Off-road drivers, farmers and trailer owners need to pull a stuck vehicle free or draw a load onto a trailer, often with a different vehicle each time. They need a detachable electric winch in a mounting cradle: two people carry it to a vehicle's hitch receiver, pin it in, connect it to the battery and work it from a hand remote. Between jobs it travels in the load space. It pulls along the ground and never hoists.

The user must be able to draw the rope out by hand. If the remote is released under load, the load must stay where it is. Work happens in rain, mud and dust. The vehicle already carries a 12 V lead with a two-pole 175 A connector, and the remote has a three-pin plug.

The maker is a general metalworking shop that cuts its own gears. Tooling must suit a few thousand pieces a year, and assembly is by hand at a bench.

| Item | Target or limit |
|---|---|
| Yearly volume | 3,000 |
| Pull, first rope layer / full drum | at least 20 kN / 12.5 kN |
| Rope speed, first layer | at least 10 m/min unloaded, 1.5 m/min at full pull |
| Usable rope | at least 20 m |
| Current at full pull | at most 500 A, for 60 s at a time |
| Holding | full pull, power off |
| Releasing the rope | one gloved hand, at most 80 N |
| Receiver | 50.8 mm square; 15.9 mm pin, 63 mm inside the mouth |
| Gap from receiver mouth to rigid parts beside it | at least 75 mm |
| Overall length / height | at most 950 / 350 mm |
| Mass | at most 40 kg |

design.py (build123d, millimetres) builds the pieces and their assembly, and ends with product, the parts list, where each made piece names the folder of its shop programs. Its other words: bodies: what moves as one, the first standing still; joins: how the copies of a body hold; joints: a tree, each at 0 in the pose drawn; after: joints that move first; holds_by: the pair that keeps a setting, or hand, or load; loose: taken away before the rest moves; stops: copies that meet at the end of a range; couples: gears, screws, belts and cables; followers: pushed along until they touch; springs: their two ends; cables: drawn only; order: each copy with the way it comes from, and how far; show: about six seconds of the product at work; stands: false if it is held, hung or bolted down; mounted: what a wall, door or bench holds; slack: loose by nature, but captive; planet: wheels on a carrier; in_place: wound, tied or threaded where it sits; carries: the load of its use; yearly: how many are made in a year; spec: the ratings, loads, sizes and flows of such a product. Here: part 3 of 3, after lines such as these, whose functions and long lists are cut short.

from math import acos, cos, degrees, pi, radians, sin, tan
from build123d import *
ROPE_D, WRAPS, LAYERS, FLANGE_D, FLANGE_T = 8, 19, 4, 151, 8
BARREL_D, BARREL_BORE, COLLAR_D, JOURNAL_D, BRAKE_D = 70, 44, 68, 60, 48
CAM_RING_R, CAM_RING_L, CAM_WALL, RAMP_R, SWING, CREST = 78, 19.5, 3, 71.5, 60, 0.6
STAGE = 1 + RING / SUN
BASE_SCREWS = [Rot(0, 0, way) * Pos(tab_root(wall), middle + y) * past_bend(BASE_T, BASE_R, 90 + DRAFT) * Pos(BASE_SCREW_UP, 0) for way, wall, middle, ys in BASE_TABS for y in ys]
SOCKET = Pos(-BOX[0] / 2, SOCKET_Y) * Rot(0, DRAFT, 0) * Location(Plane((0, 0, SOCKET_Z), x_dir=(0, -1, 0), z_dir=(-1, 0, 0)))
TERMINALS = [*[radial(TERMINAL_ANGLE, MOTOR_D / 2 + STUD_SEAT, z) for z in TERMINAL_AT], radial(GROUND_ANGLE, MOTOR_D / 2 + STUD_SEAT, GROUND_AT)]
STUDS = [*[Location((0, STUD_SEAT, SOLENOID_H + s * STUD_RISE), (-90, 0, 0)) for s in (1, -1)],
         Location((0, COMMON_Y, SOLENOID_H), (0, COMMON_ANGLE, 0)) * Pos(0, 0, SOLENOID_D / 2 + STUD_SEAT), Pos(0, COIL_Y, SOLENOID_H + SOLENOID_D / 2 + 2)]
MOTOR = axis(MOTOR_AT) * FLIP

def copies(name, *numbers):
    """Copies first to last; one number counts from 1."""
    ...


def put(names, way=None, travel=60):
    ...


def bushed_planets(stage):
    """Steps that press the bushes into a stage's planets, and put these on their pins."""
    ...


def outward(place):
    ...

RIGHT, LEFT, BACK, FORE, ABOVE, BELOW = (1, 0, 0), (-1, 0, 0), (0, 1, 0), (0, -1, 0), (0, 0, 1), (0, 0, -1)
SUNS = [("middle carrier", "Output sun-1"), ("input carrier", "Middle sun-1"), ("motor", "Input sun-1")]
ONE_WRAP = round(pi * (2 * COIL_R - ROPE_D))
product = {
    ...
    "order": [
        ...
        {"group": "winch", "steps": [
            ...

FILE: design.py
            put("Tie bar-1", (0, -1, 1)), put("Tie bar-2", (0, 1, 1)), put("Box bracket-1", ABOVE),
            {"put": ["Lock nut-3"], "from": FORE, "travel": 40}, put(copies("Tie screw", 2), LEFT, 35), put(copies("Bracket bolt", 2), RIGHT, 40),
            put(copies("Lock nut", 2), LEFT, 30), put("Lock nut-4", RIGHT, 20),
            {"group": "output stage", "steps": [
                put("Output carrier-1"), put(copies("Output pin", 3), RIGHT), *bushed_planets(0), put("Output cheek-1", RIGHT), put(copies("Cheek screw", 3), RIGHT)]},
            put("@output stage", RIGHT, 90), *[put(bush, RIGHT, 80) for bush in copies("Shaft bush", 3)],

            *[step for k in (1, 2) for step in (
                put(SUNS[k - 1][1], RIGHT, 80), put(f"Thrust washer-{k}", RIGHT),
                {"group": f"stage {k}", "steps": [put(f"Carrier plate-{k}"), put(copies("Planet pin", 3 * k - 2, 3 * k), RIGHT), *bushed_planets(k), put(f"Carrier cheek-{k}", RIGHT)]},
                put(f"@stage {k}", RIGHT))],
            put("Input sun-1", RIGHT), put("Thrust washer-3", RIGHT), put("Thrust disc-1", RIGHT), put("Gasket-1", RIGHT), put("Gearbox cover-1", RIGHT), put(copies("Cover screw", 6), RIGHT),
            {"group": "solenoids", "steps": [
                put("Box base-1"), *[put(f"Clinch nut-{k + 1}", outward(p), 15) for k, p in enumerate(BASE_SCREWS)],
                put("Buffer-1", BELOW), put("Lock nut-8", ABOVE), put("Fuse holder-1", ABOVE), put("Small screw-3", BELOW), put("Small nut-3", ABOVE),
                put(copies("Solenoid", 2), ABOVE), put(copies("Box screw", 4), BELOW), put(["Stud nut-7", "Stud nut-10"], outward(STUDS[2]), 30), put(copies("Small nut", 4, 5), ABOVE, 20),
                put(copies("Bus strap", 2), BACK, 20), put([f"Stud nut-{k}" for k in (5, 6, 8, 9)], BACK, 16), put("Grommet-1", ABOVE)]},
            put("@solenoids", ABOVE), put(copies("Base bolt", 2), ABOVE, 80), put(copies("Lock nut", 6, 7), BELOW, 11),
            put(copies("Stud nut", 3), outward(MOTOR * TERMINALS[0]), 30), put("Stud nut-4", outward(MOTOR * TERMINALS[3]), 30),
            {"group": "lid", "steps": [
                put("Box cover-1"), put("Socket-1", outward(SOCKET)), put(copies("Small screw", 2), outward(SOCKET)), put(copies("Small nut", 2), -outward(SOCKET), 20), put("Socket cap-1", outward(SOCKET))]},
            put("@lid", ABOVE, 90), *[put(f"Box screw-{k + 5}", -outward(p), 20) for k, p in enumerate(BASE_SCREWS)],
            put(copies("Foot washer", 2), RIGHT, 35), put(copies("Foot washer", 3, 4), LEFT, 35), put(copies("Nut", 3, 4), RIGHT, 35), put(copies("Nut", 5, 6), LEFT, 35)]},
        put("@winch", ABOVE, 220), put(copies("Lock washer", 3, 6), BELOW), put(copies("Bolt", 3, 6), BELOW),
        # The rope comes with its eye swaged on, and is threaded through the fairlead; the leads come with plug and lugs crimped on
        put("Battery plug-1", BACK), put("Rope eye-1", FORE), put("Hook-1", FORE), put("Clevis pin-1", LEFT), put("Split pin-1", BACK, 30),
    ],
    "show": [
        {"move": {"clutch": SWING}, "seconds": 1}, {"move": {"free spool": -360, "rope": ONE_WRAP}, "seconds": 1.5, "steady": True}, {"move": {"clutch": 0}, "seconds": 1},
        {"move": {"motor": 360 * STAGE ** 3, "rope": 0}, "seconds": 3, "steady": True},
    ],
    "stands": False,
    "mounted": ["Shank-1"],
    "carries": [{"on": ["Drum tube-1"], "newtons": 22200, "way": FORE}],
    "spec": {
        "volts": 12, "watts": 5040, "work": [{"drive": "motor", "by": "motor", "out": "drum", "newtons": 22200 * (BARREL_D + ROPE_D) / 2, "rated": 7000}],
        "loads": [{"joint": "clutch", "newtons": 150}, {"on": "Box cover-1", "newtons": 150, "way": BELOW}, {"on": "Handle tube-1", "newtons": 440, "way": ABOVE}],
    },
}
